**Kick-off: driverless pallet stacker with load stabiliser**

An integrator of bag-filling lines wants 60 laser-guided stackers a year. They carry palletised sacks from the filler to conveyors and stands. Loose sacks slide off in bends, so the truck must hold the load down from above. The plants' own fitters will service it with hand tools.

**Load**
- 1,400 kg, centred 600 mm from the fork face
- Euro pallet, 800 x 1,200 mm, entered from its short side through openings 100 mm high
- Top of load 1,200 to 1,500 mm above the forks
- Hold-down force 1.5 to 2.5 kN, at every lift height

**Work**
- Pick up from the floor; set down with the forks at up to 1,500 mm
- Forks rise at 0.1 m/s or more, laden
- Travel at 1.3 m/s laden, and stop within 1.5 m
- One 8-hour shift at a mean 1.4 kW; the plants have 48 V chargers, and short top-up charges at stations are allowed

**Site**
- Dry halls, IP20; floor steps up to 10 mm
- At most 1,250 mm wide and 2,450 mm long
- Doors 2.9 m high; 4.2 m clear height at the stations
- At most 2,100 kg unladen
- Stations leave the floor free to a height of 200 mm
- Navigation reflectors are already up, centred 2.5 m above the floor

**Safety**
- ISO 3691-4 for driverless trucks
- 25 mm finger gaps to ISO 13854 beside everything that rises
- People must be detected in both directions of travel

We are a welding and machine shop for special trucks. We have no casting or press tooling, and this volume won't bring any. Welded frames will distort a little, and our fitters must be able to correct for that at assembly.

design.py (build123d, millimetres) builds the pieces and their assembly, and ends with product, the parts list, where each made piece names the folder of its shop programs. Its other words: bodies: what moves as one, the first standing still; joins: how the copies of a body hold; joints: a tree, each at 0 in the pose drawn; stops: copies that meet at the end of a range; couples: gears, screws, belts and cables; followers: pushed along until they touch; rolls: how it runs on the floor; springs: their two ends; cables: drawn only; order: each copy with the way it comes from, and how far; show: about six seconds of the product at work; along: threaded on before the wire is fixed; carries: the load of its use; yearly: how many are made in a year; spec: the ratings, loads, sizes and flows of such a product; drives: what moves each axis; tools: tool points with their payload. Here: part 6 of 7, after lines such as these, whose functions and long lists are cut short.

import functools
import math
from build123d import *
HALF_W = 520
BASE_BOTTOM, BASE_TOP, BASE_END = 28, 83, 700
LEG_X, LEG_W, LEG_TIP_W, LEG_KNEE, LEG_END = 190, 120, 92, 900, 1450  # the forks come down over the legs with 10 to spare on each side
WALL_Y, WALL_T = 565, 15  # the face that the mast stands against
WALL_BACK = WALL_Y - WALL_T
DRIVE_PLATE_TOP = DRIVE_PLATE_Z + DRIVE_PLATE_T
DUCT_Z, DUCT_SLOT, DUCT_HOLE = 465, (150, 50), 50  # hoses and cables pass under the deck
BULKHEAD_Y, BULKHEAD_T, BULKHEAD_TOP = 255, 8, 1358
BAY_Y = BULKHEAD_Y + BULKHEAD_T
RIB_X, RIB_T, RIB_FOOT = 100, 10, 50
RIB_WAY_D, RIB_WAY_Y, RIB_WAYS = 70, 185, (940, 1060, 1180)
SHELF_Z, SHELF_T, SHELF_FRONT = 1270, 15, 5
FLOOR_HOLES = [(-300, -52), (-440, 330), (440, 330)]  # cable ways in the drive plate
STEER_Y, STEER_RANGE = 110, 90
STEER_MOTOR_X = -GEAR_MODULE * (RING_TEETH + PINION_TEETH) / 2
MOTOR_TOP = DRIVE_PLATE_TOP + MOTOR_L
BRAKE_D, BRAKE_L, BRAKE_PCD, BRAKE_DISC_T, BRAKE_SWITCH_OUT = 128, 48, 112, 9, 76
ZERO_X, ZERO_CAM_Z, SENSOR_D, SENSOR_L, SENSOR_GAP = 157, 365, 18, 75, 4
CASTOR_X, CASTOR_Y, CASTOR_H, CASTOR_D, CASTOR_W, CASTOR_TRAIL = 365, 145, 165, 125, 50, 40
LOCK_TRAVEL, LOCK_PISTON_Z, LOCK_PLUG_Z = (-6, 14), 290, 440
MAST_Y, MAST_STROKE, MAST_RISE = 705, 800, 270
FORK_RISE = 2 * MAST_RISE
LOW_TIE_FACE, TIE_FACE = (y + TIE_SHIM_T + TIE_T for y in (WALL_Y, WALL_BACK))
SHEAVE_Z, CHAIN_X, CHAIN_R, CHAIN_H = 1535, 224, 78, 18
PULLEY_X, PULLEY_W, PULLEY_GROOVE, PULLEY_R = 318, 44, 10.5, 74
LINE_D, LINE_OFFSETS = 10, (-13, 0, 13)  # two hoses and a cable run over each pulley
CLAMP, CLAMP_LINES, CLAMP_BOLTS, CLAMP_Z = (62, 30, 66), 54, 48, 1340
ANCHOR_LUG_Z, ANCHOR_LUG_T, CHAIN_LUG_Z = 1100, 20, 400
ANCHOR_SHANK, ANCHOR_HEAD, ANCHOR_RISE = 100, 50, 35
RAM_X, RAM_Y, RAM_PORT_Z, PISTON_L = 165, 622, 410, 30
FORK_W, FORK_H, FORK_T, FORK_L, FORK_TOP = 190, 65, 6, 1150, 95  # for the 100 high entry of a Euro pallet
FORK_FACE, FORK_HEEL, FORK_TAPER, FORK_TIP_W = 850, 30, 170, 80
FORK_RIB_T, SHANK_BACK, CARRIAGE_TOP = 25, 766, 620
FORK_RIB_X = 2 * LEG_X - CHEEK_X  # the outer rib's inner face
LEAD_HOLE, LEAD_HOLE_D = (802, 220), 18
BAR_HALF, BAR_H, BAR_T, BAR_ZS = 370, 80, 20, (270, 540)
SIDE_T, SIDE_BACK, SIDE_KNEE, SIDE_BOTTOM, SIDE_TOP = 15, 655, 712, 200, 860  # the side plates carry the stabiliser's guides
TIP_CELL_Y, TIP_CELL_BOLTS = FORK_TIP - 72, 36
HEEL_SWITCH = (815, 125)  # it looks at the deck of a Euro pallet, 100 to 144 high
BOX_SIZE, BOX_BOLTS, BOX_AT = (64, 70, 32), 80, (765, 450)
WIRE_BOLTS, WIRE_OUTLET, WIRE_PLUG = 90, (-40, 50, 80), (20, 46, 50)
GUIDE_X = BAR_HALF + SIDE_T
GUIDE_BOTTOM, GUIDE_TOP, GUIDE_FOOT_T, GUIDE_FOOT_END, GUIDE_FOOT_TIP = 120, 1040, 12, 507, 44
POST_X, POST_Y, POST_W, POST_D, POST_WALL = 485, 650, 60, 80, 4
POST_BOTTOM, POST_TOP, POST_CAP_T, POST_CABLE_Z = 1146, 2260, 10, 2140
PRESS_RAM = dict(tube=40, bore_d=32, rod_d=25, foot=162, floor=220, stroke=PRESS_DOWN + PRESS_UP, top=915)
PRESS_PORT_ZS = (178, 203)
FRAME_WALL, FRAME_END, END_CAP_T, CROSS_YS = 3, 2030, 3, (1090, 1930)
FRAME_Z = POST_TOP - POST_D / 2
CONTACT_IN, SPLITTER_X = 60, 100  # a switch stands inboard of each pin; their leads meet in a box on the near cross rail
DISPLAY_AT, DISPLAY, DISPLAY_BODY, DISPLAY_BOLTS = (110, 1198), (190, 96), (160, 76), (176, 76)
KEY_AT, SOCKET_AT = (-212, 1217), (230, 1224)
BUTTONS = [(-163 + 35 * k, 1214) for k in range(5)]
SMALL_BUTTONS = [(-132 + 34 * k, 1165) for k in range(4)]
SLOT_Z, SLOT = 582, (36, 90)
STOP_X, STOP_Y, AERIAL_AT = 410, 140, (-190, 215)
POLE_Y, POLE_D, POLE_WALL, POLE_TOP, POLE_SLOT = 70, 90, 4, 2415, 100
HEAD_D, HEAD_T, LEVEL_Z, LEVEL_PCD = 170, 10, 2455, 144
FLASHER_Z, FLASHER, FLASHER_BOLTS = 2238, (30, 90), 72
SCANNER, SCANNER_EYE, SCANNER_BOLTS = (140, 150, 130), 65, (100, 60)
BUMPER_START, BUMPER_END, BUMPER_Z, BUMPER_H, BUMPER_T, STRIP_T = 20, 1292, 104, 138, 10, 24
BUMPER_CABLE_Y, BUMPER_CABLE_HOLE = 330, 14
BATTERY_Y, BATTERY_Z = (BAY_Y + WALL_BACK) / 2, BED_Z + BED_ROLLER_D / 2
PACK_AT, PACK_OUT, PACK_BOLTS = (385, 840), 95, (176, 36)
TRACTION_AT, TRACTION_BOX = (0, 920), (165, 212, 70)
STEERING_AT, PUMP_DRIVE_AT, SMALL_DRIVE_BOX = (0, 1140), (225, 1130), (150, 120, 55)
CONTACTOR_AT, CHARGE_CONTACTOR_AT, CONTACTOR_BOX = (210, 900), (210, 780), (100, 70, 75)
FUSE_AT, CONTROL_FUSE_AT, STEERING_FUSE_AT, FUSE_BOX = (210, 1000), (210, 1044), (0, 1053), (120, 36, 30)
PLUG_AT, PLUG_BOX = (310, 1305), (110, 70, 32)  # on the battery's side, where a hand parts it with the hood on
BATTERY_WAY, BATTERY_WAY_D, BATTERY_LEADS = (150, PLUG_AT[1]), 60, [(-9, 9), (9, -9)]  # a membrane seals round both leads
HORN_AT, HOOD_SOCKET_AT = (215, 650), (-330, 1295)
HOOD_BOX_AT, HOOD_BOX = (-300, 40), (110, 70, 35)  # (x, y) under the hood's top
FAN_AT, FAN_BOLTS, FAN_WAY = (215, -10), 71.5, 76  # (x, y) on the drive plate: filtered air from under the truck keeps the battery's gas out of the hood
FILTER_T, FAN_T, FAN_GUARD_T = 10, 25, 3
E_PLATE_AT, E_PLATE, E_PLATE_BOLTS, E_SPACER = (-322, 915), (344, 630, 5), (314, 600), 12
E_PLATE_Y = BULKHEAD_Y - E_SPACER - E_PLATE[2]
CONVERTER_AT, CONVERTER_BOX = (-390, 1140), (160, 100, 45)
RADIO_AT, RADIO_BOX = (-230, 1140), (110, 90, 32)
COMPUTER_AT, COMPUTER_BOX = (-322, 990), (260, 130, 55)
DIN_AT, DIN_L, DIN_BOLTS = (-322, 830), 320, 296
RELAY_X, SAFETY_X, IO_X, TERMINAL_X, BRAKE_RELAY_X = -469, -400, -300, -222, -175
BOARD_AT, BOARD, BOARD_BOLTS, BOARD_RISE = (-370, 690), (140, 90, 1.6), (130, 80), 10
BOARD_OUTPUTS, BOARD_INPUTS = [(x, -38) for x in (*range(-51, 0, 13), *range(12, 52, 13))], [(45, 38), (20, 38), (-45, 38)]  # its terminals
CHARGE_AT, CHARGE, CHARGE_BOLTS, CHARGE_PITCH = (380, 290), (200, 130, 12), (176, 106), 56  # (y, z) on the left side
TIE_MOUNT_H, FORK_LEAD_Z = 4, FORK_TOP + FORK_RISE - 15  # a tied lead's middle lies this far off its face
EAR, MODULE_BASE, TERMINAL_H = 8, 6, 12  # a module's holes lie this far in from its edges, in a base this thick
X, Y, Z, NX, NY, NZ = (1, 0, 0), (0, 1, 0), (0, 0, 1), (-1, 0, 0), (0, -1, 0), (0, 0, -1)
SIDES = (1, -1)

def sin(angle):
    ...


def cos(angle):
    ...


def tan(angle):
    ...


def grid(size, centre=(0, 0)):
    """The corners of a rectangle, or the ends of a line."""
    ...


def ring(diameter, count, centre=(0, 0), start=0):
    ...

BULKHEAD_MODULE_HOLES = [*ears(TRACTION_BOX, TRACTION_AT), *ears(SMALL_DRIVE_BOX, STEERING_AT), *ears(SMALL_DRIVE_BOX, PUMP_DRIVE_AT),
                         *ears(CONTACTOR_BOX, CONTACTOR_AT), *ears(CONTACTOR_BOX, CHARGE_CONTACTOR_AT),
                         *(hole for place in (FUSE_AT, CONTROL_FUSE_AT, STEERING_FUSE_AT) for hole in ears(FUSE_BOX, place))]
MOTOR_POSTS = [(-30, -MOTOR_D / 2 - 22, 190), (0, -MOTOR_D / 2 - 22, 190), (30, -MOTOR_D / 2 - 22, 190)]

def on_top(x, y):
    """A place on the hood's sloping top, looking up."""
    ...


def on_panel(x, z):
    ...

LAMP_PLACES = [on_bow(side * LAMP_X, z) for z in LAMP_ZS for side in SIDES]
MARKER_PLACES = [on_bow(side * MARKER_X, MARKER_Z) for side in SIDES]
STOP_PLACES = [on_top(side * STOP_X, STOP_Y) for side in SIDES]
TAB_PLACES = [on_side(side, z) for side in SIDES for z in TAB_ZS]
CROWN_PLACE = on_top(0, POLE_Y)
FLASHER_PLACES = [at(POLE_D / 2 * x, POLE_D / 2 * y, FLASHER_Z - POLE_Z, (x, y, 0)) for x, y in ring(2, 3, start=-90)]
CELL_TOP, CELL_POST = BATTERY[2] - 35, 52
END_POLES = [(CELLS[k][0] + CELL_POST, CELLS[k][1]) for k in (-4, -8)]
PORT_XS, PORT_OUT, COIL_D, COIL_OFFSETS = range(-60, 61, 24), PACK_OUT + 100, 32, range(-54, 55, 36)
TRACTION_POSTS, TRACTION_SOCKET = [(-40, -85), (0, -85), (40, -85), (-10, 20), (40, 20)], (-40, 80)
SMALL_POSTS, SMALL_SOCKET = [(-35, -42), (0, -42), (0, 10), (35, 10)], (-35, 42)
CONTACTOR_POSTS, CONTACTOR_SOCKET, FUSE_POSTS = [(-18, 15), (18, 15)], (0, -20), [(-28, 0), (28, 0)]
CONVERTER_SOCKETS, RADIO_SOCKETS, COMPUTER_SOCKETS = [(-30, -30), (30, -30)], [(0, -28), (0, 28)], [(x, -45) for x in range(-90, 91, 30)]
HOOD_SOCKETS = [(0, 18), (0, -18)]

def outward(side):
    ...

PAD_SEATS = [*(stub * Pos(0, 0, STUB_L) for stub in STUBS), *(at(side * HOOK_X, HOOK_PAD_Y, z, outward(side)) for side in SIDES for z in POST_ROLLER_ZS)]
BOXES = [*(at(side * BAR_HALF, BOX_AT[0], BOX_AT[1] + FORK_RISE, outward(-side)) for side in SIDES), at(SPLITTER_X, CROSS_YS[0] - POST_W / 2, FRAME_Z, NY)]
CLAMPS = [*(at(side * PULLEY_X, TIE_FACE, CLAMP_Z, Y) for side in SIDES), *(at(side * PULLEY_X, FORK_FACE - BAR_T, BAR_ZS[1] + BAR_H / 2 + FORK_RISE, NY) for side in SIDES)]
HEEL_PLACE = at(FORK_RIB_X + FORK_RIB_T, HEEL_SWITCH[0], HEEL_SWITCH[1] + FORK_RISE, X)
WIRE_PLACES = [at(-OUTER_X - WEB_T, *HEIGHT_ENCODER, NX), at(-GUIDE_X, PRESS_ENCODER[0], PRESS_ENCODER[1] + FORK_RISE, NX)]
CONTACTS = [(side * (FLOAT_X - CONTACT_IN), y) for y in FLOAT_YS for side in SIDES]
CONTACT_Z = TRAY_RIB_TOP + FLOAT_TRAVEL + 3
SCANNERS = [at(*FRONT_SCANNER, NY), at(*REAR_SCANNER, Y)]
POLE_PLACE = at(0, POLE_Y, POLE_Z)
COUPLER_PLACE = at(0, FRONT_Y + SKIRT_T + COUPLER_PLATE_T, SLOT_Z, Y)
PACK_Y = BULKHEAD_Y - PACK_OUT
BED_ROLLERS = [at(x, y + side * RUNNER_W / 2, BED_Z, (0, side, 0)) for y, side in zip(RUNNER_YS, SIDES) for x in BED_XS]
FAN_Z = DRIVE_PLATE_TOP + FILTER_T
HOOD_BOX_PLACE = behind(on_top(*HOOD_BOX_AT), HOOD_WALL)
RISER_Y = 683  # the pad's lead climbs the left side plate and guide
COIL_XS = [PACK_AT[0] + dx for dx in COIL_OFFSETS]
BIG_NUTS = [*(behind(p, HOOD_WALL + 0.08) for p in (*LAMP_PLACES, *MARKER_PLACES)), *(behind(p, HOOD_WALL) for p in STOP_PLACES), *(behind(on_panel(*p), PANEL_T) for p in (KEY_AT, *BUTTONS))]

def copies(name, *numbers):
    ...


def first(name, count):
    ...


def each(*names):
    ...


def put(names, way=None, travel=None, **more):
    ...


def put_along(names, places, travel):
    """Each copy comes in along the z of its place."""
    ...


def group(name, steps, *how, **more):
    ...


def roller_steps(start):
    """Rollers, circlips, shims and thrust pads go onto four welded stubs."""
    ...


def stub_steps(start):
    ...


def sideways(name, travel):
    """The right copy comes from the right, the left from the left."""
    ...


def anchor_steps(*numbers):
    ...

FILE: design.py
def bogie_steps(k):
    steps = [put(f"Bogie plate-{2 * k}")]
    for n in (2 * k - 1, 2 * k):
        bearings = [[f"Load bearing {side} ring-{m}" for side in ("inner", "outer")] for m in (2 * n - 1, 2 * n)]
        steps += group(f"roller {n}", [put([f"Load roller hub-{n}", f"Load roller tread-{n}"]), put(bearings[0], X, 30), put(f"Roller axle-{n}", NX, 80), put(bearings[1], NX, 40)], X, 20)
    return [*group(f"bogie {k}", [*steps, put(f"Bogie plate-{2 * k - 1}", X, 20)], Y, 160), put(f"Bogie pin-{k}", X, 110),
            put(copies("Bogie pin screw", 2 * k - 1, 2 * k), Z, 25), put(f"Rock pin-{2 * k - 1}", X, 25), put(f"Rock pin-{2 * k}", NX, 25)]


def castor_steps(k):
    arm = [put(f"Castor arm-{k}"), put(f"Spring seat-{k}", Z, 80), put(f"Arm bush-{2 * k - 1}", Y, 20), put(f"Arm bush-{2 * k}", NY, 20),
           put([f"Castor {name}-{k}" for name in ("plate", "fork", "wheel")], NZ, 30), put(copies("Castor bolt", *range(4 * k - 3, 4 * k + 1)), NZ, 30), put(f"Castor spring-{k}", Z, 60)]
    return [put([f"Castor lock-{k}", f"Castor lock plunger-{k}"], NZ, 370), put(f"Castor lock nut-{k}", Z, 30),
            put(f"Stop rod-{k}", Z, 310), put(f"Stop rod nut-{k}", Z, 30), put(f"Stop nut-{k}", NZ, 125), *group(f"castor {k}", arm, NZ, 380),
            put(f"Castor pin-{k}", Y, 185), put(f"Castor circlip-{2 * k - 1}", Y, 10), put(f"Castor circlip-{2 * k}", NY, 10), put(f"Stop nut-{k + 2}", NZ, 30)]


def sheave_steps(k):
    way = outward(SIDES[k - 1])
    sheave = [put(f"Chain sheave-{k}"), *(put([f"Sheave bearing inner ring-{n}", f"Sheave bearing outer ring-{n}"], way, 50) for n in (2 * k - 1, 2 * k)), put(f"Sheave bore circlip-{k}", way, 15)]
    pulley = [put(f"Cable pulley-{k}"), put([f"Pulley bearing inner ring-{k}", f"Pulley bearing outer ring-{k}"], way, 30), put(f"Pulley bore circlip-{k}", way, 15)]
    return [*group(f"sheave {k}", sheave, way, 140), put(f"Sheave circlip-{k}", way, 90), *group(f"pulley {k}", pulley, way, 50), put(f"Pulley circlip-{k}", way, 20)]


def bumper_steps(k):
    way = outward(SIDES[k - 1])
    inward = outward(-SIDES[k - 1])
    rail = [put(f"Bumper rail-{k}"), put(f"Bumper return-{k}", inward, 20), put(f"Bumper end plate-{k}", Y, 20), put(f"Bumper brace-{k}", inward, 20), put(f"Bumper foot-{k}", inward, 20),
            put(f"Return cap-{k}", inward, 20), put(f"End buffer-{k}", Y, 20), put(f"Bumper strip-{k}", way, 20)]
    return [*group(f"bumper {k}", rail, way, 160), put(copies("Bumper screw", *range(4 * k - 3, 4 * k + 1)), way, 40), put(copies("Bumper foot screw", 2 * k - 1, 2 * k), Y, 30)]


chassis_steps = [
    put("Base frame-1"), put(copies("Wheel cheek", 1, 3), X, 30), put(copies("Wheel cheek", 2, 4), NX, 30), put(each("Rear wall", "Rear scanner plate"), Z, 30),
    put(first("Portal upright", 2), NY, 30), put("Portal beam-1", NY, 30), put("Beam cap-1", Z, 20), put(first("Lifting pad", 2), Z, 20),
    put("Skirt-1", NY, 800), put("Drive plate-1", NZ, 420), put([*first("Castor lug", 4), "Front scanner plate-1", *copies("Spring seat", 3, 4), *first("Jack post", 2)], NZ, 400),
    put(first("Scanner cheek", 2), NZ, 400), put(first("Jack pad", 2), NZ, 80),
    put("Deck-1", Z, 30), put("Bulkhead-1", Z, 30), *sideways("Sill", 60), put(first("Runner", 2), Z, 100), put(first("Pole rib", 2), path=[[0, 0, 110], [0, -370, 0]]),
    put("Pole shelf-1", Z, 90), put(first("Hood tab", 4), NY, 30), *sideways("Guide guard", 30), put(copies("Battery guide", 1, 3), Y, 30), put("Battery guide-2", NY, 30),
]
front_scanner = [put("Scanner carrier-1"), put(each("Safety scanner", "Scanner window"), NY, 20), put(first("Scanner screw", 4), Y, 30)]
drive_unit = [
    put([*each("Gearbox housing", "Gearbox input", "Gearbox layshaft", "Gearbox axle", "Axle seal"), *first("Axle bearing", 2)]), put(each("Drive rim", "Drive tyre"), NX, 170), put(first("Wheel bolt", 5), NX, 40),
    put("Coupling hub-1", Z, 40), put("Coupling screw-1", NY, 15), put("Coupling sleeve-1", Z, 30), put("Ring gear-1", Z, 70), put(each("Slewing outer ring", "Slewing inner ring"), Z, 45), put(first("Ring gear screw", 12), Z, 75), put("Motor adaptor-1", Z, 20),
]
steering_motor = [put(each("Steering motor", "Steering shaft")), put("Steering pinion-1", NZ, 40), put("Pinion washer-1", NZ, 10), put("Pinion screw-1", NZ, 30)]
outer_mast = [put(first("Outer rail", 2)), put(first("Mast foot", 2), NZ, 20), *sideways("Foot gusset", 20), put(copies("Mast web", 1, 3), X, 20), put(copies("Mast web", 2, 4), NX, 20),
              put(each("Lower tie", "Upper tie"), NY, 20), put(first("Anchor lug", 2), Z, 30), *sideways("Stay lug", 20), put(first("Cylinder stay", 2), Z, 15), put(first("Stay screw", 4), Z, 30)]
carriage = [
    put([*first("Carriage cheek", 2), *first("Fork rib", 2)]), *stub_steps(5), put(first("Chain lug", 2), NY, 90), put(first("Carriage bar", 2), Y, 30), put(first("Fork blade", 2), Z, 70),
    put(first("Heel tube", 2), Y, 100), put(first("Fork nose", 4), NZ, 40), *sideways("Carriage side", 20), *sideways("Guide rail", 20), put(first("Guide fin", 2), Y, 20), put(first("Guide foot", 2), NZ, 20),
    put(first("Cylinder lug", 4), Z, 20), *roller_steps(5),
    put("Fork lead grommet-1", NX, 35), put("Fork lead grommet-2", X, 35),
    put(first("Fork photocell", 2), NZ, 40), put(first("Photocell screw", 4), Z, 25), put("Pallet sensor-1", X, 20), put(first("Pallet sensor screw", 2), X, 30),
    put(copies("Tie mount", *range(9, 15)), NZ, 65), put(first("Tie mount", 3), X, 10), *put_along(first("Junction box", 2), BOXES, 20),
    put(first("Junction box screw", 2), NX, 25), put(copies("Junction box screw", 3, 4), X, 25), put("Stabiliser encoder-1", NX, 20), put(copies("Height encoder screw", 3, 4), NX, 25),
    put(copies("Line clamp", 3, 4), NY, 20), put(copies("Line clamp screw", 5, 6, 7, 8), NY, 90), *anchor_steps(3, 4),
    *(put([f"Stabiliser cylinder barrel-{k}", f"Stabiliser cylinder rod-{k}"], Z, 40) for k in (1, 2)), put(first("Guide foot screw", 2), Y, 50), put(first("Guide foot nut", 2), NY, 20),
]
inner_mast = [
    put(first("Inner rail", 2)), put(each("Inner tie", "Crosshead"), NY, 30), put("Mast top plate-1", Z, 20), *stub_steps(1), *sideways("Sheave stub", 30), *roller_steps(1), *sheave_steps(1), *sheave_steps(2),
    *group("carriage", carriage, NZ, 820),
]
pad = [put("Pad tray-1"), put(first("Tray rib", 2), Z, 60), put(first("Float boss", 4), Z, 20), put("Pad foam-1", NZ, 20), put(first("Float spring", 4), Z, 60)]
stabiliser = [
    put(first("Stabiliser post", 2)), put("Roller carrier-1", NX, 20), put("Roller carrier-2", X, 20), *stub_steps(9), put(first("Guide hook", 4), Y, 20),
    put(first("Post cap", 2), Z, 20), put(first("Stabiliser arm", 2), Y, 20),
    put(first("Arm cap", 2), Y, 20), put(first("Cross rail", 2), Z, 100), put(first("Float lug", 4), NZ, 30), put(first("Float bush", 4), Z, 25), *roller_steps(9),
    *(step for name in ("Pad shim", "Thrust pad") for step in put_along(copies(name, *range(13, 17)), PAD_SEATS[12:], 12)),
    put(copies("Proximity switch", *range(2, 6)), Z, 130), put(copies("Switch nut", *range(2, 6)), Z, 40), put(copies("Switch nut", *range(6, 10)), NZ, 60),
    *group("pad", pad, NZ, 30), put(first("Float washer", 4), Z, 20), put(first("Float pin", 4), Z, 70), put(copies("Tie mount", 4, 5, 6, 17, 18), X, 10), put(copies("Tie mount", 15, 16), NX, 10),
    put([*copies("Tie mount", 7, 8), "Junction box-3"], NY, 10), put(copies("Junction box screw", 5, 6), NY, 25),
]
electrical_plate = [
    put("Electrical plate-1"), put([*each("Converter", "Radio", "Vehicle computer", "DIN rail"), *first("Board standoff", 6)], NY, 20), put([*first("Small module screw", 12), *first("Rail screw", 2)], NY, 20),
    put("Brake relay-1", X, 40), put("Terminal row-1", NX, 320), put("Input module-1", NX, 240), put("Safety controller-1", NX, 160), put("Safety relay-1", NX, 40),
    put("Output board-1", NY, 20), put(first("Board screw", 6), NY, 15),
]
scanner_head = [put("Levelling plate-1"), put(each("Navigation scanner", "Scanner beacon"), Z, 25), put(first("Navigation scanner screw", 3), NZ, 30), put(first("Levelling screw", 3), Z, 70),
                put(first("Levelling nut", 3), NZ, 60), put(copies("Levelling nut", 4, 5, 6), NZ, 35)]
pole = [
    put("Pole-1"), put("Pole foot-1", NZ, 20), put("Pole head-1", Z, 20), put("Pole grommet-2", Z, 20),
    *put_along(first("Flasher", 3), FLASHER_PLACES, 20), *put_along(first("Flasher screw", 6), [p for p in FLASHER_PLACES for _ in SIDES], 20),
    *group("scanner head", scanner_head, Z, 35), put(copies("Levelling nut", 7, 8, 9), NZ, 20),
]
panel = [
    put("Control panel-1"), put([*each("Display", "Key switch", "Halt button", "Reset button", "Start button", "Mode button", "Release button", "Pendant socket"), *first("Menu button", 4)], NY, 60),
    put(first("Display screw", 4), NY, 15), put([*copies("Ring nut", *range(11, 17)), *first("Small ring nut", 5)], Y, 50),
]
HOOD_UP = CROWN_PLACE.z_axis.direction
hood = [
    put("Hood-1"), *group("panel", panel, NY, 110), put(first("Trim screw", 6), NY, 20), *(put(first(name, 6), Y, 15) for name in ("Trim washer", "Trim nut")),
    put("Crown-1", HOOD_UP, 20), put(copies("Trim screw", *range(7, 13)), HOOD_UP, 20), *(put(copies(name, *range(7, 13)), -HOOD_UP, 15) for name in ("Trim washer", "Trim nut")),
    *put_along([*first("Amber lamp", 2), *first("Red lamp", 4), *first("Marker lamp", 2), *first("Emergency stop", 2)], [*LAMP_PLACES, *MARKER_PLACES, *STOP_PLACES], 60),
    *put_along(first("Ring nut", 10), BIG_NUTS, 50), put("Aerial-1", HOOD_UP, 35), put("Small ring nut-6", -HOOD_UP, 30), put("Hood box-1", -HOOD_UP, 20),
]
order = [
    *chassis_steps,
    put(first("Duct grommet", 3), Z, 25), put([*copies("Duct grommet", 4, 5), "Battery lead grommet-1"], NY, 25), put("Bumper lead grommet-1", NX, 15), put("Bumper lead grommet-2", X, 15), put("Pole grommet-1", NZ, 20),
    put(first("Scanner spring", 3), NY, 20), *group("front scanner", front_scanner, path=[[0, 0, -12], [0, -170, 0]]), put(first("Tilt screw", 2), NY, 45), put("Tilt pivot screw-1", Y, 40),
    put("Scanner shield-1", NY, 130), put(copies("Shield screw", 1, 2), X, 15), put(copies("Shield screw", 3, 4), NX, 15), put("Scanner chin-1", NZ, 40), put(first("Chin screw", 2), Y, 20),
    put(["Safety scanner-2", "Scanner window-2"], Y, 30), put(copies("Scanner screw", 5, 6, 7, 8), NY, 30),
    *bogie_steps(1), *bogie_steps(2), *castor_steps(1), *castor_steps(2), put("Earth strap-1", NZ, 10), put("Earth strap screw-1", NZ, 25),
    *group("drive unit", drive_unit, NZ, 430), put(first("Slewing screw", 12), path=[[0, 0, 160], [0, -320, 0]]),
    *group("traction motor", [put(each("Traction stator", "Traction rotor")), put("Coupling hub-2", NZ, 40), put("Coupling screw-2", Y, 15)], path=[[0, 0, 190], [0, -330, 0]]),
    put(first("Motor screw", 4), path=[[0, 0, 340], [0, -320, 0]]),
    put(each("Brake body", "Brake disc"), Z, 80), put(first("Brake screw", 3), path=[[0, 0, 120], [0, -340, 0]]), put("Wheel encoder-1", Z, 35), put(first("Encoder screw", 2), Z, 20),
    *group("steering motor", steering_motor, path=[[0, 0, 210], [0, -290, 0]]), put(first("Steering motor screw", 4), path=[[0, 0, 300], [0, -290, 0]]), put("Proximity switch-1", Z, 160), put("Switch nut-1", Z, 50),
    *(put([f"Lift cylinder barrel-{k}", f"Lift cylinder rod-{k}"], Z, 1500) for k in (1, 2)), put(first("Cylinder foot screw", 2), NZ, 90), put(first("Foot shim", 2), Z, 20),
    *group("mast", [*outer_mast, *anchor_steps(1, 2), *group("inner mast", inner_mast, Z, 1200)], Z, 1600),
    put(first("Foot washer", 4), Z, 10), put(first("Foot bolt", 4), Z, 60), put(first("Tie shim", 2), path=[[90, 0, 0], [0, 320, 0]]), put(copies("Tie shim", 3, 4), path=[[-90, 0, 0], [0, 320, 0]]),
    put(copies("Tie shim", 5, 6), Z, 90), put(first("Tie washer", 4), Y, 10), put(first("Tie bolt", 4), Y, 50),
    put(first("Beam washer", 2), NY, 10), put(first("Beam bolt", 2), NY, 45), put(first("Crosshead screw", 2), Z, 110),
    put("Height encoder-1", NX, 20), put(first("Height encoder screw", 2), NX, 25), put(first("Line clamp", 2), Y, 20), put(first("Line clamp screw", 4), Y, 90),
    *group("stabiliser", stabiliser, Z, 1350), put(first("Post cap screw", 2), Z, 40),
    put(each("Pump manifold", "Pump motor", "Oil tank", "Valve coils"), path=[[0, 0, 10], [0, -360, 0]]), put(first("Power pack screw", 4), NY, 30),
    put(each("Traction controller", "Steering controller", "Pump controller", "Line contactor", "Charging contactor", "Main fuse", "Control fuse", "Steering fuse", "Horn"), NY, 20),
    *(put(name, Z, 20) for name in each("Fan filter", "Fan", "Fan guard")), put(first("Fan screw", 4), Z, 55), put("Battery plug-1", Y, 20), put(first("Plug screw", 2), Y, 20),
    put([*first("Module screw", len(BULKHEAD_MODULE_HOLES) + 1), *first("Plate standoff", 2)], NY, 400), put(copies("Plate standoff", 3, 4), NY, 20),
    *group("electrical plate", electrical_plate, path=[[0, -20, 0], [0, 0, 110], [0, -340, 0]]), put(first("Plate screw", 2), NY, 110), put(copies("Plate screw", 3, 4), path=[[0, -20, 0], [0, 0, 110], [0, -340, 0]]),
    put("Hood socket-1", NY, 20), put(copies("Plug screw", 3, 4), NY, 20),
    *group("coupler", [put("Coupler plate-1"), put("Data coupler-1", Y, 20), put(first("Coupler screw", 2), Y, 20)], Z, 50), put(first("Coupler plate screw", 2), NY, 20),
    put(each("Charging block", "Charging contacts"), NX, 25), put(first("Charging block screw", 4), NX, 30), *bumper_steps(1), *bumper_steps(2),
    *(put([f"Bed roller stud-{k}", f"Bed roller-{k}"], place.z_axis.direction, 25) for k, place in enumerate(BED_ROLLERS, 1)),
    put("Battery stop-2", Z, 20), put(first("Battery stop screw", 2), Z, 25), put(each("Battery tray", "Battery cells", "Filling line", "Battery lid"), X, 1050),
    put("Battery stop-1", X, 50), put(copies("Battery stop screw", 3, 4), Z, 25),
    *group("pole", pole, Z, 80), put(copies("Pole screw", 1, 2), path=[[0, 0, 35], [-80, 0, 0]]), put(copies("Pole screw", 3, 4), path=[[0, 0, 35], [80, 0, 0]]),
    *group("slot cover", [put("Slot cover-1"), put(first("Cover seal", 2), HOOD_UP, 10)], Z, 50), put(first("Cover screw", 2), NY, 15), put(first("Hood seal", 2), NY, 60),
    *group("hood", hood, NY, 400), *(step for name in ("Hood sleeve", "Hood washer") for step in put_along(first(name, 4), TAB_PLACES, 10)), *put_along(first("Hood screw", 4), TAB_PLACES, 25),
]

# Cables and hoses
RED, DARK, BLUE, SIGNAL, SAFETY, BUS = "red plastic", "black plastic", "blue plastic", "grey plastic", "yellow plastic", "#5a3c8c plastic"
HEAVY, MEDIUM, CORD, LEAD, WIRE, HOSE = 12, 9, 7, 5, 4, 15  # diameters: 35 mm2, 16 mm2, multicore, 6 mm2 or sensor lead, twin lead, DN8


def bends(d, body, *corners):
    """The points of a run on one body, with each corner bent at a little over three diameters."""
    corners = [Vector(corner) for corner in corners]
    ways = [(b - a).normalized() for a, b in zip(corners, corners[1:])]
    points = [(corners[0], ways[0])]
    for corner, into, onward in zip(corners[1:], ways, ways[1:]):
        reach = 3.2 * d * tan(into.get_angle(onward) / 2)
        points += [(corner - into * reach, into), (corner + onward * reach, onward)]
    return [[body, list(point), list(way)] for point, way in (*points, (corners[-1], ways[-1]))]


def cable(d, finish, *through):
    return {"d": d, "finish": finish, "through": [point for run in through for point in run]}


def lead(d, finish, start, *moves, body="chassis"):
    """A move is a point, or only the coordinates that change."""
    return cable(d, finish, bends(d, body, *walk(start, *moves)))


def walk(start, *moves):
    corners = [tuple(start)]
    for move in moves:
        corners.append(tuple(move.get(k, v) for k, v in zip("xyz", corners[-1])) if isinstance(move, dict) else tuple(move))
    return corners


def to(**coordinates):
    return coordinates


def under(point, z):
    return (point[0], point[1], z)


def before(point, y):
    return (point[0], y, point[2])


def back_of(place, depth):
    return tuple((place * Pos(0, 0, -depth)).position)


def terminals(place, box, points, face=BULKHEAD_Y):
    return [(place[0] + x, face - box[2] - TERMINAL_H, place[1] + z) for x, z in points]


def din_terminals(x, count, y, half):
    """The lower and the upper row of a module on the rail."""
    return ([(x + 12 * (k - (count - 1) / 2), E_PLATE_Y - y, DIN_AT[1] + side * half) for k in range(count)] for side in (-1, 1))


def link(d, finish, a, b, y):
    """From the back of one device to the back of the next."""
    return lead(d, finish, a, to(y=y), before(b, y), b)


def over_sheave(x, radius):
    """A chain or cable that rises behind the mast and falls in front of it."""
    return [["mast", [x, MAST_Y - radius * cos(a), SHEAVE_Z + MAST_RISE + radius * sin(a)], [0, sin(a), cos(a)]] for a in (0, 45, 90, 135, 180)]


*PHASES, TRACTION_MINUS, TRACTION_PLUS, TRACTION_PLUG = terminals(TRACTION_AT, TRACTION_BOX, [*TRACTION_POSTS, TRACTION_SOCKET])
STEER_MINUS, STEER_PLUS, STEER_OUT, STEER_FEEDBACK, STEER_PLUG = terminals(STEERING_AT, SMALL_DRIVE_BOX, [*SMALL_POSTS, SMALL_SOCKET])
PUMP_MINUS, PUMP_PLUS, *PUMP_OUT, PUMP_PLUG = terminals(PUMP_DRIVE_AT, SMALL_DRIVE_BOX, [*SMALL_POSTS, SMALL_SOCKET])
LINE_OUT, LINE_IN, LINE_COIL = terminals(CONTACTOR_AT, CONTACTOR_BOX, [*CONTACTOR_POSTS, CONTACTOR_SOCKET])
CHARGE_IN, CHARGE_OUT, CHARGE_COIL = terminals(CHARGE_CONTACTOR_AT, CONTACTOR_BOX, [*CONTACTOR_POSTS, CONTACTOR_SOCKET])
(FUSE_IN, FUSE_OUT), (CONTROL_OUT, CONTROL_IN), (BRANCH_OUT, BRANCH_IN) = (terminals(place, FUSE_BOX, FUSE_POSTS) for place in (FUSE_AT, CONTROL_FUSE_AT, STEERING_FUSE_AT))
CONVERTER_OUT, CONVERTER_IN = terminals(CONVERTER_AT, CONVERTER_BOX, CONVERTER_SOCKETS, E_PLATE_Y)
RADIO_LAN, RADIO_COAX = terminals(RADIO_AT, RADIO_BOX, RADIO_SOCKETS, E_PLATE_Y)
PORTS = terminals(COMPUTER_AT, COMPUTER_BOX, COMPUTER_SOCKETS, E_PLATE_Y)
SAFE_LOW, SAFE_HIGH = din_terminals(SAFETY_X, 8, 68, 48)
(RELAY_IN, RELAY_OUT), (RELAY_COIL, _) = din_terminals(RELAY_X, 2, 68, 48)
(BRAKE_OUT, BRAKE_IN), (BRAKE_COIL, _) = din_terminals(BRAKE_RELAY_X, 2, 68, 48)
BACK_LOW, BACK_HIGH = din_terminals(SAFETY_X, 8, 38, 48)  # the safety controller's second tier
HOOD_PLUG, HOOD_HARNESS = terminals(HOOD_SOCKET_AT, PLUG_BOX, HOOD_SOCKETS)
IO_LOW, IO_HIGH = din_terminals(IO_X, 6, 48, 48)
FEED_LOW, FEED_HIGH = din_terminals(TERMINAL_X, 5, 24, 32)
OUTPUTS, (BOARD_FEED, BOARD_BUS, VALVE_FEED) = ([(BOARD_AT[0] + x, E_PLATE_Y - BOARD_RISE - BOARD[2] - LEAD / 2, BOARD_AT[1] + z) for x, z in row] for row in (BOARD_OUTPUTS, BOARD_INPUTS))
PLUG_IN, PLUG_OUT = ([(PLUG_AT[0] + side * (PLUG_BOX[0] / 2 - 2 * EAR - 1), BAY_Y + PLUG_BOX[2] / 2, PLUG_AT[1] + dz) for dz in (9, -9)] for side in SIDES)
POLES = [(x, BATTERY_Y + y, BATTERY_Z + CELL_TOP) for x, y in END_POLES]
CHARGE_STUDS = [(16 - HALF_W, y, z) for y, z in grid((0, CHARGE_PITCH), CHARGE_AT)]
AMBER, RED_LOW, RED_HIGH, MARKERS = ([back_of(place, 40) for place in pair] for pair in (LAMP_PLACES[:2], LAMP_PLACES[2:4], LAMP_PLACES[4:], MARKER_PLACES))
STOPS = [back_of(place, 47) for place in STOP_PLACES]
DISPLAY_PLUG, KEY = back_of(on_panel(*DISPLAY_AT), 48), back_of(on_panel(*KEY_AT), 45)
PANEL_BACKS = [back_of(on_panel(*p), depth) for row, depth in (([SOCKET_AT], 28), (SMALL_BUTTONS[::-1], 32), (BUTTONS[::-1], 45)) for p in row]
PACK_PORTS = [(PACK_AT[0] + x, BULKHEAD_Y - PORT_OUT, PACK_AT[1] - 58) for x in PORT_XS]
FRONT_PLUG, REAR_PLUG = (tuple((place * Pos(0, SCANNER[1] + 14, 20)).position) for place in SCANNERS)
BOX_X, BOX_Y, BOX_BOTTOM, BOX_TOP = BAR_HALF - BOX_SIZE[2] / 2, BOX_AT[0], *(BOX_AT[1] + FORK_RISE + end * BOX_SIZE[1] / 2 for end in (-1, 1))
SPLITTER_Y = CROSS_YS[0] - POST_W / 2 - BOX_SIZE[2] / 2
WIRE_PLUGS, WIRE_STARTS = ([tuple((place * Pos(*point)).position) for place in WIRE_PLACES] for point in (WIRE_PLUG, WIRE_OUTLET))
CLAMP_YS, CARRIAGE_CLAMP_Z = (TIE_FACE + CLAMP_LINES, FORK_FACE - BAR_T - CLAMP_LINES), CLAMPS[2].position.Z
ANCHOR_TOP = ANCHOR_LUG_T + ANCHOR_RISE + ANCHOR_HEAD
LOW_WAY, MIDDLE_WAY, TOP_WAY = RIB_WAYS
GAP_X = (RIB_X + RIB_T - E_PLATE_AT[0] - E_PLATE[0] / 2) / -2  # between the left rib and the electrical plate
UNDER_FORK = FORK_TOP + FORK_RISE - FORK_T - 10

def hood_lead(d, finish, start, *moves, entry):
    """From a device in the hood to the underside of the hood's box."""
    end = tuple((HOOD_BOX_PLACE * Pos(*entry, HOOD_BOX[2])).position)
    return lead(d, finish, start, *moves, under(end, end[2] - 30), end)


def mast_line(finish, x, before_wall, after_clamp):
    """Through the rear wall, up through its clamp, over the pulley, and down through the carriage's clamp."""
    rising = walk(*before_wall, to(x=x, y=WALL_BACK - 40, z=DUCT_Z), to(y=CLAMP_YS[0]), to(z=CLAMP_Z + CLAMP[1] / 2))
    falling = walk((x, CLAMP_YS[1], CARRIAGE_CLAMP_Z + CLAMP[1] / 2), *after_clamp)
    return cable(LINE_D, finish, bends(LINE_D, "chassis", *rising), over_sheave(x, PULLEY_R), bends(LINE_D, "forks", *falling))


def along_arm(side):
    """A far switch's lead follows the near cross rail and an arm."""
    x = side * (POST_X - POST_W / 2 - TIE_MOUNT_H)
    return to(y=CROSS_YS[0] - 12), to(x=x), to(y=1160), to(y=1240, z=FRAME_Z), to(y=1760), to(y=1830, z=POST_TOP + 10)


def from_plug(k):
    """A battery lead swings out from the plug, and meets its grommet square."""
    x, y, _ = PLUG_OUT[k]
    return PLUG_OUT[k], to(x=x - 17), to(x=x - 57, y=y + 40), to(x=BATTERY_WAY[0] + BATTERY_LEADS[k][0])


power = [
    lead(HEAVY, RED, POLES[0], to(z=PLUG_IN[0][2]), to(x=PLUG_IN[0][0] + 45, y=PLUG_IN[0][1]), PLUG_IN[0]),
    lead(HEAVY, DARK, POLES[1], to(z=PLUG_IN[1][2]), to(x=PLUG_IN[1][0] + 60, y=BATTERY_Y - 25), to(y=PLUG_IN[1][1]), PLUG_IN[1]),
    lead(HEAVY, RED, *from_plug(0), to(y=200), (142, *FUSE_IN[1:]), FUSE_IN),
    lead(HEAVY, RED, FUSE_OUT, to(y=LINE_IN[1], z=950), LINE_IN),
    lead(HEAVY, RED, LINE_OUT, (RIB_X + 40, TRACTION_PLUS[1], LOW_WAY), TRACTION_PLUS),
    lead(HEAVY, DARK, *from_plug(1), to(y=PUMP_MINUS[1]), to(z=1125), PUMP_MINUS),
    lead(HEAVY, DARK, PUMP_MINUS, (150, RIB_WAY_Y, MIDDLE_WAY), under(TRACTION_MINUS, MIDDLE_WAY), TRACTION_MINUS),
    lead(MEDIUM, RED, LINE_OUT, to(z=1020), PUMP_PLUS),
    *(lead(MEDIUM, finish, post, to(z=z), (PACK_AT[0] + dx, PACK_Y, z), to(z=PACK_AT[1] + 308)) for finish, post, z, dx in zip((DARK, RED), PUMP_OUT, (1220, 1200), (25, -25))),
    *(lead(HEAVY, finish, post, to(z=785), (x, STEER_Y + y, 785), to(z=DRIVE_PLATE_TOP + z)) for finish, post, (x, y, z) in zip((RED, DARK, BLUE), PHASES, MOTOR_POSTS)),
    lead(LEAD, RED, TRACTION_PLUS, to(y=160, z=1000), to(y=165, z=1033), to(y=200), BRANCH_IN),
    lead(LEAD, RED, BRANCH_OUT, to(x=-22, y=200, z=1072), to(x=-10, y=180, z=1078), STEER_PLUS),
    lead(LEAD, DARK, TRACTION_MINUS, to(y=155, z=1000), to(z=1070), STEER_MINUS),
    *(lead(d, finish, post, to(y=y, z=z), to(x=GAP_X + dx), to(y=y - 30, z=800), (STEER_MOTOR_X, STEER_Y - out, 760), to(z=DRIVE_PLATE_TOP + socket), to(y=STEER_Y - 50))
      for d, finish, post, y, z, dx, out, socket in ((CORD, "orange plastic", STEER_OUT, 162, TOP_WAY - 15, 8, 100, 215), (LEAD, "green plastic", STEER_FEEDBACK, 170, TOP_WAY - 24, -4, 75, 255))),
    link(LEAD, RED, FUSE_OUT, CONTROL_IN, 190),
    lead(LEAD, RED, CONTROL_OUT, to(y=192), to(x=-RIB_X - 25), to(x=-180, y=150), to(x=CONVERTER_IN[0]), CONVERTER_IN),
    lead(LEAD, DARK, TRACTION_MINUS, to(x=-RIB_X - 40), to(x=-180, y=150, z=1020), to(x=CONVERTER_IN[0] + 10), CONVERTER_IN),
    *(lead(HEAVY, finish, stud, to(x=FLOOR_HOLES[1][0] - 8), to(y=FLOOR_HOLES[1][1] + dy, z=370), to(z=z), to(x=x), to(y=225), *end)
      for finish, stud, dy, z, x, end in ((RED, CHARGE_STUDS[1], 8, 502, 150, (to(z=690), (150, *CHARGE_IN[1:]), CHARGE_IN)),
                                          (DARK, CHARGE_STUDS[0], -8, 488, 136, (to(z=780), to(y=TRACTION_MINUS[1], z=850), to(z=LOW_WAY - 18), to(x=20), TRACTION_MINUS)))),
    lead(HEAVY, RED, CHARGE_OUT, to(x=280), to(z=930), (280, *FUSE_OUT[1:]), FUSE_OUT),
]
control = [
    lead(CORD, RED, CONVERTER_OUT, to(y=135), to(z=888), to(x=FEED_HIGH[4][0]), to(y=FEED_HIGH[4][1]), FEED_HIGH[4]),
    link(WIRE, RED, CONVERTER_IN, HOOD_HARNESS, 160),
    lead(WIRE, RED, HOOD_HARNESS, to(y=66), to(z=TRACTION_PLUG[2] + 8), to(x=TRACTION_PLUG[0]), TRACTION_PLUG),
    lead(LEAD, RED, FEED_HIGH[2], to(z=910), to(y=150), to(x=PORTS[0][0]), to(z=PORTS[0][2]), PORTS[0]),
    lead(LEAD, RED, FEED_HIGH[1], to(z=915), to(x=SAFE_HIGH[7][0]), under(SAFE_HIGH[7], 915), SAFE_HIGH[7]),
    lead(LEAD, RED, FEED_HIGH[0], to(z=902), under(IO_HIGH[5], 902), IO_HIGH[5]),
    lead(LEAD, RED, FEED_LOW[0], to(z=760), under(BOARD_FEED, 760), BOARD_FEED),
    lead(LEAD, SIGNAL, IO_HIGH[3], to(z=897), to(y=60), to(x=CHARGE_COIL[0], z=CHARGE_COIL[2]), CHARGE_COIL),
    lead(LEAD, BUS, PORTS[5], to(y=140), before(RADIO_LAN, 140), RADIO_LAN),
    link(LEAD, DARK, RADIO_COAX, HOOD_HARNESS, 170),
    link(CORD, BUS, PORTS[2], HOOD_HARNESS, 100),
    lead(CORD, BUS, PORTS[4], to(y=120), to(z=TOP_WAY + 15), to(x=-170, y=RIB_WAY_Y), to(x=0), to(y=POLE_Y), to(z=LEVEL_Z + HEAD_T - 14)),
    *(lead(WIRE, SIGNAL, (POLE_PLACE * place).position, (x, y, FLASHER_Z), to(z=SHELF_Z - 20 - 6 * k), to(x=-48), to(y=RIB_WAY_Y + 22 - 5 * k), to(x=-76), to(z=TOP_WAY + 5 - 5 * k), to(x=GAP_X - 30),
           to(x=-200 - 6 * k, y=110 - 6 * k), to(z=905), to(x=IO_HIGH[k][0]), under(IO_HIGH[k], 905), IO_HIGH[k]) for k, (place, (x, y)) in enumerate(zip(FLASHER_PLACES, ring(24, 3, (0, POLE_Y), -90)))),
    # CAN bus
    lead(LEAD, BUS, PORTS[6], to(y=150), to(x=-150, z=LOW_WAY + 12), to(x=-120, y=165), to(x=-80), to(x=TRACTION_PLUG[0], y=150, z=TRACTION_PLUG[2] - 20), TRACTION_PLUG),
    link(CORD, BUS, TRACTION_PLUG, STEER_PLUG, 135),
    lead(CORD, BUS, STEER_PLUG, to(x=0, y=RIB_WAY_Y - 12, z=TOP_WAY + 20), to(x=RIB_X + 40), PUMP_PLUG),
    lead(LEAD, BUS, PORTS[3], to(y=125), to(x=IO_X, z=DIN_AT[1]), to(y=E_PLATE_Y - 75)),
    lead(LEAD, BUS, IO_LOW[0], to(z=760), under(BOARD_BUS, 760), BOARD_BUS),
    lead(LEAD, BUS, IO_LOW[3], to(z=DUCT_Z - 13), to(x=-PULLEY_X, y=WALL_BACK - 50), to(y=WALL_Y + 35), under(WIRE_PLUGS[0], DUCT_Z - 13), WIRE_PLUGS[0]),
    lead(LEAD, SIGNAL, IO_LOW[4], to(z=570), to(y=-40), to(x=-70), to(z=SLOT_Z, x=-45, y=-75), (COUPLER_PLACE * Pos(20, 0, 19)).position),
    lead(LEAD, SIGNAL, IO_LOW[5], to(z=495), to(y=232), to(y=275), to(x=ZERO_X - 40), to(y=STEER_Y), to(x=ZERO_X), to(z=ZERO_CAM_Z + SENSOR_GAP + SENSOR_L + 12)),
    lead(WIRE, SIGNAL, TRACTION_PLUG, to(x=-60, y=140), to(z=800), to(x=-70, y=10), to(z=DRIVE_PLATE_TOP + 165), to(x=-48)),
    lead(WIRE, SIGNAL, TRACTION_PLUG, to(x=-78, y=142), to(z=MOTOR_TOP + BRAKE_L + 22), to(y=STEER_Y), to(x=-42)),
    lead(LEAD, RED, FEED_LOW[2], to(z=530), to(y=FAN_AT[1]), to(x=FAN_AT[0] - 100), to(z=FAN_Z + FAN_T / 2), to(x=FAN_AT[0] - 40)),
]
# All that is fitted in the hood is wired in front of the pole. Its one loop lets the hood slide off, and is then unplugged
in_hood = [
    lead(16, DARK, (HOOD_BOX_PLACE * Pos(0, 0, HOOD_BOX[2])).position, to(z=860), to(x=HOOD_BOX_AT[0] - 110), to(z=1220), (HOOD_PLUG[0], 120, HOOD_PLUG[2]), HOOD_PLUG),
    hood_lead(LEAD, SAFETY, STOPS[0], to(z=1280), to(y=-15), to(x=-220), entry=(40, 24)),
    hood_lead(LEAD, SAFETY, STOPS[1], to(z=1280), entry=(-42, -22)),
    hood_lead(LEAD, DARK, back_of(on_top(*AERIAL_AT), 24), to(z=1290), entry=(40, -22)),
    hood_lead(CORD, BUS, DISPLAY_PLUG, to(y=15), entry=(26, 24)),
    hood_lead(WIRE, SAFETY, KEY, to(y=22), entry=(40, 8)),
    *(hood_lead(WIRE, SAFETY, start, to(y=y), to(z=1260), to(x=-220), entry=(x, 24)) for start, y, x in ((back_of(on_panel(*BUTTONS[1]), 45), 4, 12), (PANEL_BACKS[0], -8, 0))),
    *(link(WIRE, SIGNAL, back, DISPLAY_PLUG, 4 + 4 * (k % 5)) for k, back in enumerate(PANEL_BACKS)),
    *(hood_lead(LEAD, DARK, lamps[1], to(y=18), entry=(x, 24)) for lamps, x in ((AMBER, -14), (RED_HIGH, -28), (MARKERS, -42))),
    *(link(LEAD, DARK, a, b, max(a[1], b[1]) + 18) for a, b in (AMBER, RED_LOW, RED_HIGH, MARKERS, (RED_LOW[1], RED_HIGH[1]))),
]
stop_circuit = [
    *(lead(LEAD, SAFETY, SAFE_HIGH[k], to(z=905), to(y=y), before(HOOD_HARNESS, y), HOOD_HARNESS) for k, y in ((1, 120), (2, 112))),
    lead(LEAD, SAFETY, SAFE_HIGH[0], to(z=915), under(RELAY_COIL, 915), RELAY_COIL),
    lead(LEAD, RED, BOARD_FEED, to(z=748), to(x=-440, y=RELAY_IN[1]), under(RELAY_IN, 748), RELAY_IN),
    lead(LEAD, RED, RELAY_OUT, to(z=760), under(VALVE_FEED, 760), VALVE_FEED),
    lead(LEAD, BUS, SAFE_HIGH[3], to(z=905), to(y=135), before(PORTS[1], 135), PORTS[1]),
    lead(LEAD, SAFETY, SAFE_HIGH[6], to(z=905), to(y=128), to(x=-190, z=TOP_WAY), to(x=-130, y=RIB_WAY_Y - 20), to(x=-60), to(x=STEER_FEEDBACK[0], y=160, z=STEER_FEEDBACK[2]), STEER_FEEDBACK),
    *(lead(WIRE, SAFETY, SAFE_LOW[k], to(z=z), under(IO_LOW[n], z), IO_LOW[n]) for k, n, z in ((2, 3, 744), (5, 2, 760), (6, 1, 768))),
    lead(LEAD, SAFETY, SAFE_HIGH[4], to(z=897), to(y=80), to(z=TRACTION_PLUG[2]), to(x=TRACTION_PLUG[0]), TRACTION_PLUG),
    lead(LEAD, SAFETY, SAFE_HIGH[5], to(z=897), to(y=72), to(x=LINE_COIL[0], z=LINE_COIL[2]), LINE_COIL),
    *(lead(LEAD, SAFETY, low, to(z=444 + 4 * side), *way, to(z=BUMPER_Z), to(x=side * (HALF_W + BUMPER_T)))
      for low, side, way in zip(SAFE_LOW, (-1, 1), ((to(x=FLOOR_HOLES[1][0] + 13, y=BUMPER_CABLE_Y),), (to(y=280), to(x=FLOOR_HOLES[2][0]), to(y=BUMPER_CABLE_Y))))),
    lead(CORD, SAFETY, SAFE_LOW[3], to(x=-409, z=700), to(z=DUCT_Z), (*FLOOR_HOLES[0], DUCT_Z), to(z=320), under(FRONT_PLUG, 260), FRONT_PLUG),
    lead(CORD, SAFETY, SAFE_LOW[4], to(z=DUCT_Z - 19), to(y=400), to(x=0), to(y=WALL_Y + 30), to(z=200), to(x=84, z=140), to(z=BASE_TOP + 6), to(y=REAR_PLUG[1] - 10), to(z=290), under(REAR_PLUG, 290), REAR_PLUG),
    lead(LEAD, SAFETY, SAFE_LOW[7], to(z=MOTOR_TOP + BRAKE_L + 22), to(y=STEER_Y), to(x=-42)),
    lead(LEAD, SAFETY, BACK_HIGH[7], to(z=912), to(x=BRAKE_COIL[0] - 40), under(BRAKE_COIL, 912), BRAKE_COIL),
    lead(LEAD, DARK, TRACTION_PLUG, to(x=-72, y=150), to(z=MOTOR_TOP + 90), to(x=BRAKE_IN[0]), to(y=BRAKE_IN[1], z=BRAKE_IN[2] - 12), BRAKE_IN),
    lead(LEAD, DARK, BRAKE_OUT, to(z=MOTOR_TOP + 70), to(x=-100, y=STEER_Y + 20), to(z=MOTOR_TOP + 25), to(x=-BRAKE_D / 2 + 3)),
    lead(WIRE, SAFETY, BACK_LOW[7], to(z=MOTOR_TOP + 75), to(x=-250), to(y=STEER_Y - BRAKE_SWITCH_OUT + 6, z=MOTOR_TOP + 24), to(x=-10)),
    lead(LEAD, SAFETY, BACK_LOW[0], to(x=-460, z=740), to(z=LOCK_PLUG_Z + 40), to(y=CASTOR_Y, z=LOCK_PLUG_Z), to(x=-CASTOR_X - 6)),
    lead(LEAD, SAFETY, BACK_LOW[1], to(x=-450, z=740), to(z=LOCK_PLUG_Z), to(y=265), to(x=CASTOR_X), to(y=CASTOR_Y + 6)),
]
outputs = [
    *(lead(LEAD, DARK, out, to(z=545 - 7 * k), to(y=-30), to(x=265 + 7 * k), to(y=22, z=780), to(z=PACK_AT[1] + 40 + 8 * k), to(x=x), to(y=BULKHEAD_Y - PORT_OUT - COIL_D / 2))
      for k, (out, x) in enumerate(zip(OUTPUTS, COIL_XS))),
    *(lead(LEAD, DARK, out, to(z=610 - 7 * k), to(y=76 + 7 * k), to(x=-465 - 7 * k, z=760), to(z=HOOD_HARNESS[2] - 60), before(HOOD_HARNESS, 76 + 7 * k), HOOD_HARNESS) for k, out in enumerate(OUTPUTS[4:7])),
    lead(LEAD, DARK, OUTPUTS[7], to(z=555), to(y=-22), to(x=HORN_AT[0]), to(y=170), to(z=HORN_AT[1] - 60), to(y=BULKHEAD_Y - 40)),
]
mast_lines = [
    *(cable(CHAIN_H, "blackened steel", [["chassis", [x, MAST_Y - CHAIN_R, ANCHOR_LUG_Z + ANCHOR_TOP], Z]], over_sheave(x, CHAIN_R),
            [["forks", [x, MAST_Y + CHAIN_R, CHAIN_LUG_Z + FORK_RISE + ANCHOR_TOP], NZ]]) for x in (CHAIN_X, -CHAIN_X)),  # leaf chains BL634
    *(mast_line(DARK, side * (PULLEY_X + LINE_OFFSETS[2]), way, (to(z=BOX_TOP + 66), to(x=side * BOX_X, y=BOX_Y + 16, z=BOX_TOP + 14), to(z=BOX_TOP))) for side, way in
      ((1, (IO_LOW[2], to(z=430), to(y=360), to(x=PULLEY_X), to(y=470))), (-1, (IO_LOW[1], to(z=DUCT_Z))))),
    *(lead(LEAD, SIGNAL, (side * BOX_X, BOX_Y + 24, BOX_BOTTOM), to(z=BOX_BOTTOM - 20), to(y=LEAD_HOLE[0], z=BOX_BOTTOM - 50), to(z=LEAD_HOLE[1] + FORK_RISE), to(x=side * (FORK_RIB_X - 20)),
           to(y=SHANK_BACK + 12), to(x=side * (FORK_RIB_X - TIE_MOUNT_H), z=FORK_LEAD_Z + 90), to(z=FORK_LEAD_Z), to(y=TIP_CELL_Y - 180), to(x=side * LEG_X, y=TIP_CELL_Y - 70, z=UNDER_FORK),
           to(y=TIP_CELL_Y - 30), body="forks") for side in SIDES),
    lead(LEAD, SIGNAL, (BOX_X, BOX_Y, BOX_BOTTOM), to(z=HEEL_SWITCH[1] + FORK_RISE), to(x=HEEL_PLACE.position.X + 9), (HEEL_PLACE * Pos(-22, 0, 9)).position, body="forks"),
    lead(LEAD, SIGNAL, WIRE_PLUGS[1], to(z=SIDE_TOP + FORK_RISE - 60), to(x=-BOX_X), to(z=BOX_TOP + 200), to(y=BOX_Y - 20, z=BOX_TOP + 160), to(z=BOX_TOP + 60), to(y=BOX_Y - 4, z=BOX_TOP + 20), to(z=BOX_TOP), body="forks"),
    *(cable(1, "steel", [[on, list(start), Z], [pulled, [*start[:2], z], Z]]) for start, on, pulled, z in
      zip(WIRE_STARTS, ("chassis", "forks"), ("forks", "stabiliser"), (BOX_BOTTOM, POST_TOP - POST_D))),  # the encoders' draw wires
    # The last length up to the stabiliser is coiled cable
    cable(LEAD, DARK, bends(LEAD, "forks", *walk((-BOX_X, BOX_Y - 22, BOX_TOP), to(z=BOX_TOP + 20), to(x=TIE_MOUNT_H - BAR_HALF, y=RISER_Y, z=BOX_TOP + 80), to(z=SIDE_TOP + FORK_RISE + 20),
                                                 to(x=TIE_MOUNT_H - GUIDE_X, z=SIDE_TOP + FORK_RISE + 80), to(z=GUIDE_TOP + FORK_RISE + 20))),
          bends(LEAD, "stabiliser", *walk((POST_W / 2 + TIE_MOUNT_H - POST_X, POST_Y, POST_CABLE_Z), to(z=FRAME_Z), to(y=CROSS_YS[0] - POST_W / 2 - TIE_MOUNT_H), to(x=SPLITTER_X - 100),
                                          to(x=SPLITTER_X - 70, y=SPLITTER_Y), to(x=SPLITTER_X - BOX_SIZE[0] / 2)))),
    *(lead(WIRE, SIGNAL, (SPLITTER_X + dx, SPLITTER_Y, FRAME_Z + BOX_SIZE[1] / 2), to(z=POST_TOP + 10), *way, (x, y, POST_TOP + 10), to(z=CONTACT_Z + SENSOR_L + 12), body="stabiliser")
      for (x, y), dx, way in zip(CONTACTS, (8, -8, 22, -22), ((to(y=CROSS_YS[0]),), (to(y=CROSS_YS[0]),), *(along_arm(side) for side in SIDES)))),
    *(lead(HOSE, "black rubber", port, to(z=DUCT_Z), to(y=y), to(x=side * 25), to(y=RAM_Y), (side * (RAM_X - 75), RAM_Y, RAM_PORT_Z), to(x=side * (RAM_X - 36))) for port, side, y in
      ((PACK_PORTS[0], -1, 430), (PACK_PORTS[1], 1, 450))),
    *(mast_line("black rubber", side * (PULLEY_X + dx), (port, to(z=z), *way), (to(z=port_z + FORK_RISE), to(x=side * POST_X), to(y=POST_Y + PRESS_RAM["tube"] / 2 + 12)))
      for port, side, dx, port_z, z, way in zip(PACK_PORTS[2:], (-1, -1, 1, 1), LINE_OFFSETS[:2] * 2, PRESS_PORT_ZS * 2, (500, 500, 486, 486),
                                                ((to(y=385), to(x=-PULLEY_X - LINE_OFFSETS[0])), (to(y=400), to(x=-PULLEY_X)), (to(y=410),), (to(y=425),)))),  # twin hoses DN5
]

# 48 V rail, insulated from the chassis: battery 258 Ah, plug, 200 A fuse, line contactor. Peak 280 A for seconds, 30 A on average.
#   Charging contacts, 100 A: behind the fuse, and dead until the charging contactor closes at the station.
#   Key line, 2 A: from the 15 A fuse through the key switch to the converter's enable and the traction controller's plug, and on to the other two in the bus cable.
#     It keeps their logic alive through a stop and precharges their capacitors, so the line contactor closes without inrush.
#   Traction motor, 150 A peak: traction controller 250 A, three 35 mm2 phases; its temperature sensor and the wheel encoder have leads to the controller's plug.
#   Brake, 24 V 1.3 A: from the traction controller's brake output through the brake relay's two contacts. No other supply reaches it.
#   Steering motor, 20 A peak: 30 A fuse, steering controller 30 A, orange motor cable and green encoder cable.
#   Pump motor, 110 A peak: pump controller 150 A, two 16 mm2 leads.
# 24 V rail: converter 16 A, fed ahead of the line contactor through the 15 A fuse, through the fused terminal row. About 11 A with all on; the fan runs whenever it is live.
#   Vehicle computer: radio and aerial, navigation scanner (up the pole), display with the panel's buttons, the safety controller, CAN to the three controllers and the input module.
#   Safety controller, inputs: both stop buttons in series on two channels, reset button, key position and pendant's enabling switch (hood socket), both safety scanners, both bumpers,
#     wheel and steering encoders, the brake's release switch, and by links from the input module the height encoder's second channel, the pallet sensor and the pad switches. By speed, steering angle, height
#     and the computer's docking request it picks the scanners' fields, and it mutes the rear one only at creep speed. After a stop button or bumper it waits for the reset button.
#   Safety controller, outputs: the line contactor's coil, the safety relay, the brake relay, and the torque enable, which runs on to the steering and pump controllers in the bus cable.
#     A stop drops all four, so the brake closes and the valves shut whatever the controllers do. Contactor and relays report back in their coil leads;
#     a welded contact or a brake that stays open bars the restart.
#   Castor locks, 0.3 A each, from the safety controller: open, so that they only damp, while the truck travels with its forks under 700; shut at creep speed, higher up and in a stop.
#   Input module: steering zero switch, data coupler, height encoder, pallet sensor, stabiliser encoder
#     and four pad switches; its outputs feed the flashers and the charging contactor's coil.
#   Output board, 2 A a channel: marker, red and amber lamps, horn.
# Valve rail, 24 V 3.3 A: from the output board's feed through the safety relay's two contacts to a terminal of its own on that board, which switches the coils for lift,
#   lowering (current controlled), stabiliser up and stabiliser down. No other supply reaches them.
# Oil: 1400 kg with carriage and stabiliser takes 145 bar, and the lift's relief opens at 180. A check valve holds the load; the lowering valve is shut without current,
#   and its compensator keeps the set speed, from creep to 110 mm/s at the forks, at any load. The stabiliser's valve is shut in the middle; it lifts with up to 30 bar,
#   and presses through a reducing valve at 15 bar, 1.9 kN with its weight. It rides up and down with the forks, locked. The cylinders draw 2.6 l of the tank's 5.
cables = [*power, *control, *in_hood, *stop_circuit, *outputs, *mast_lines]
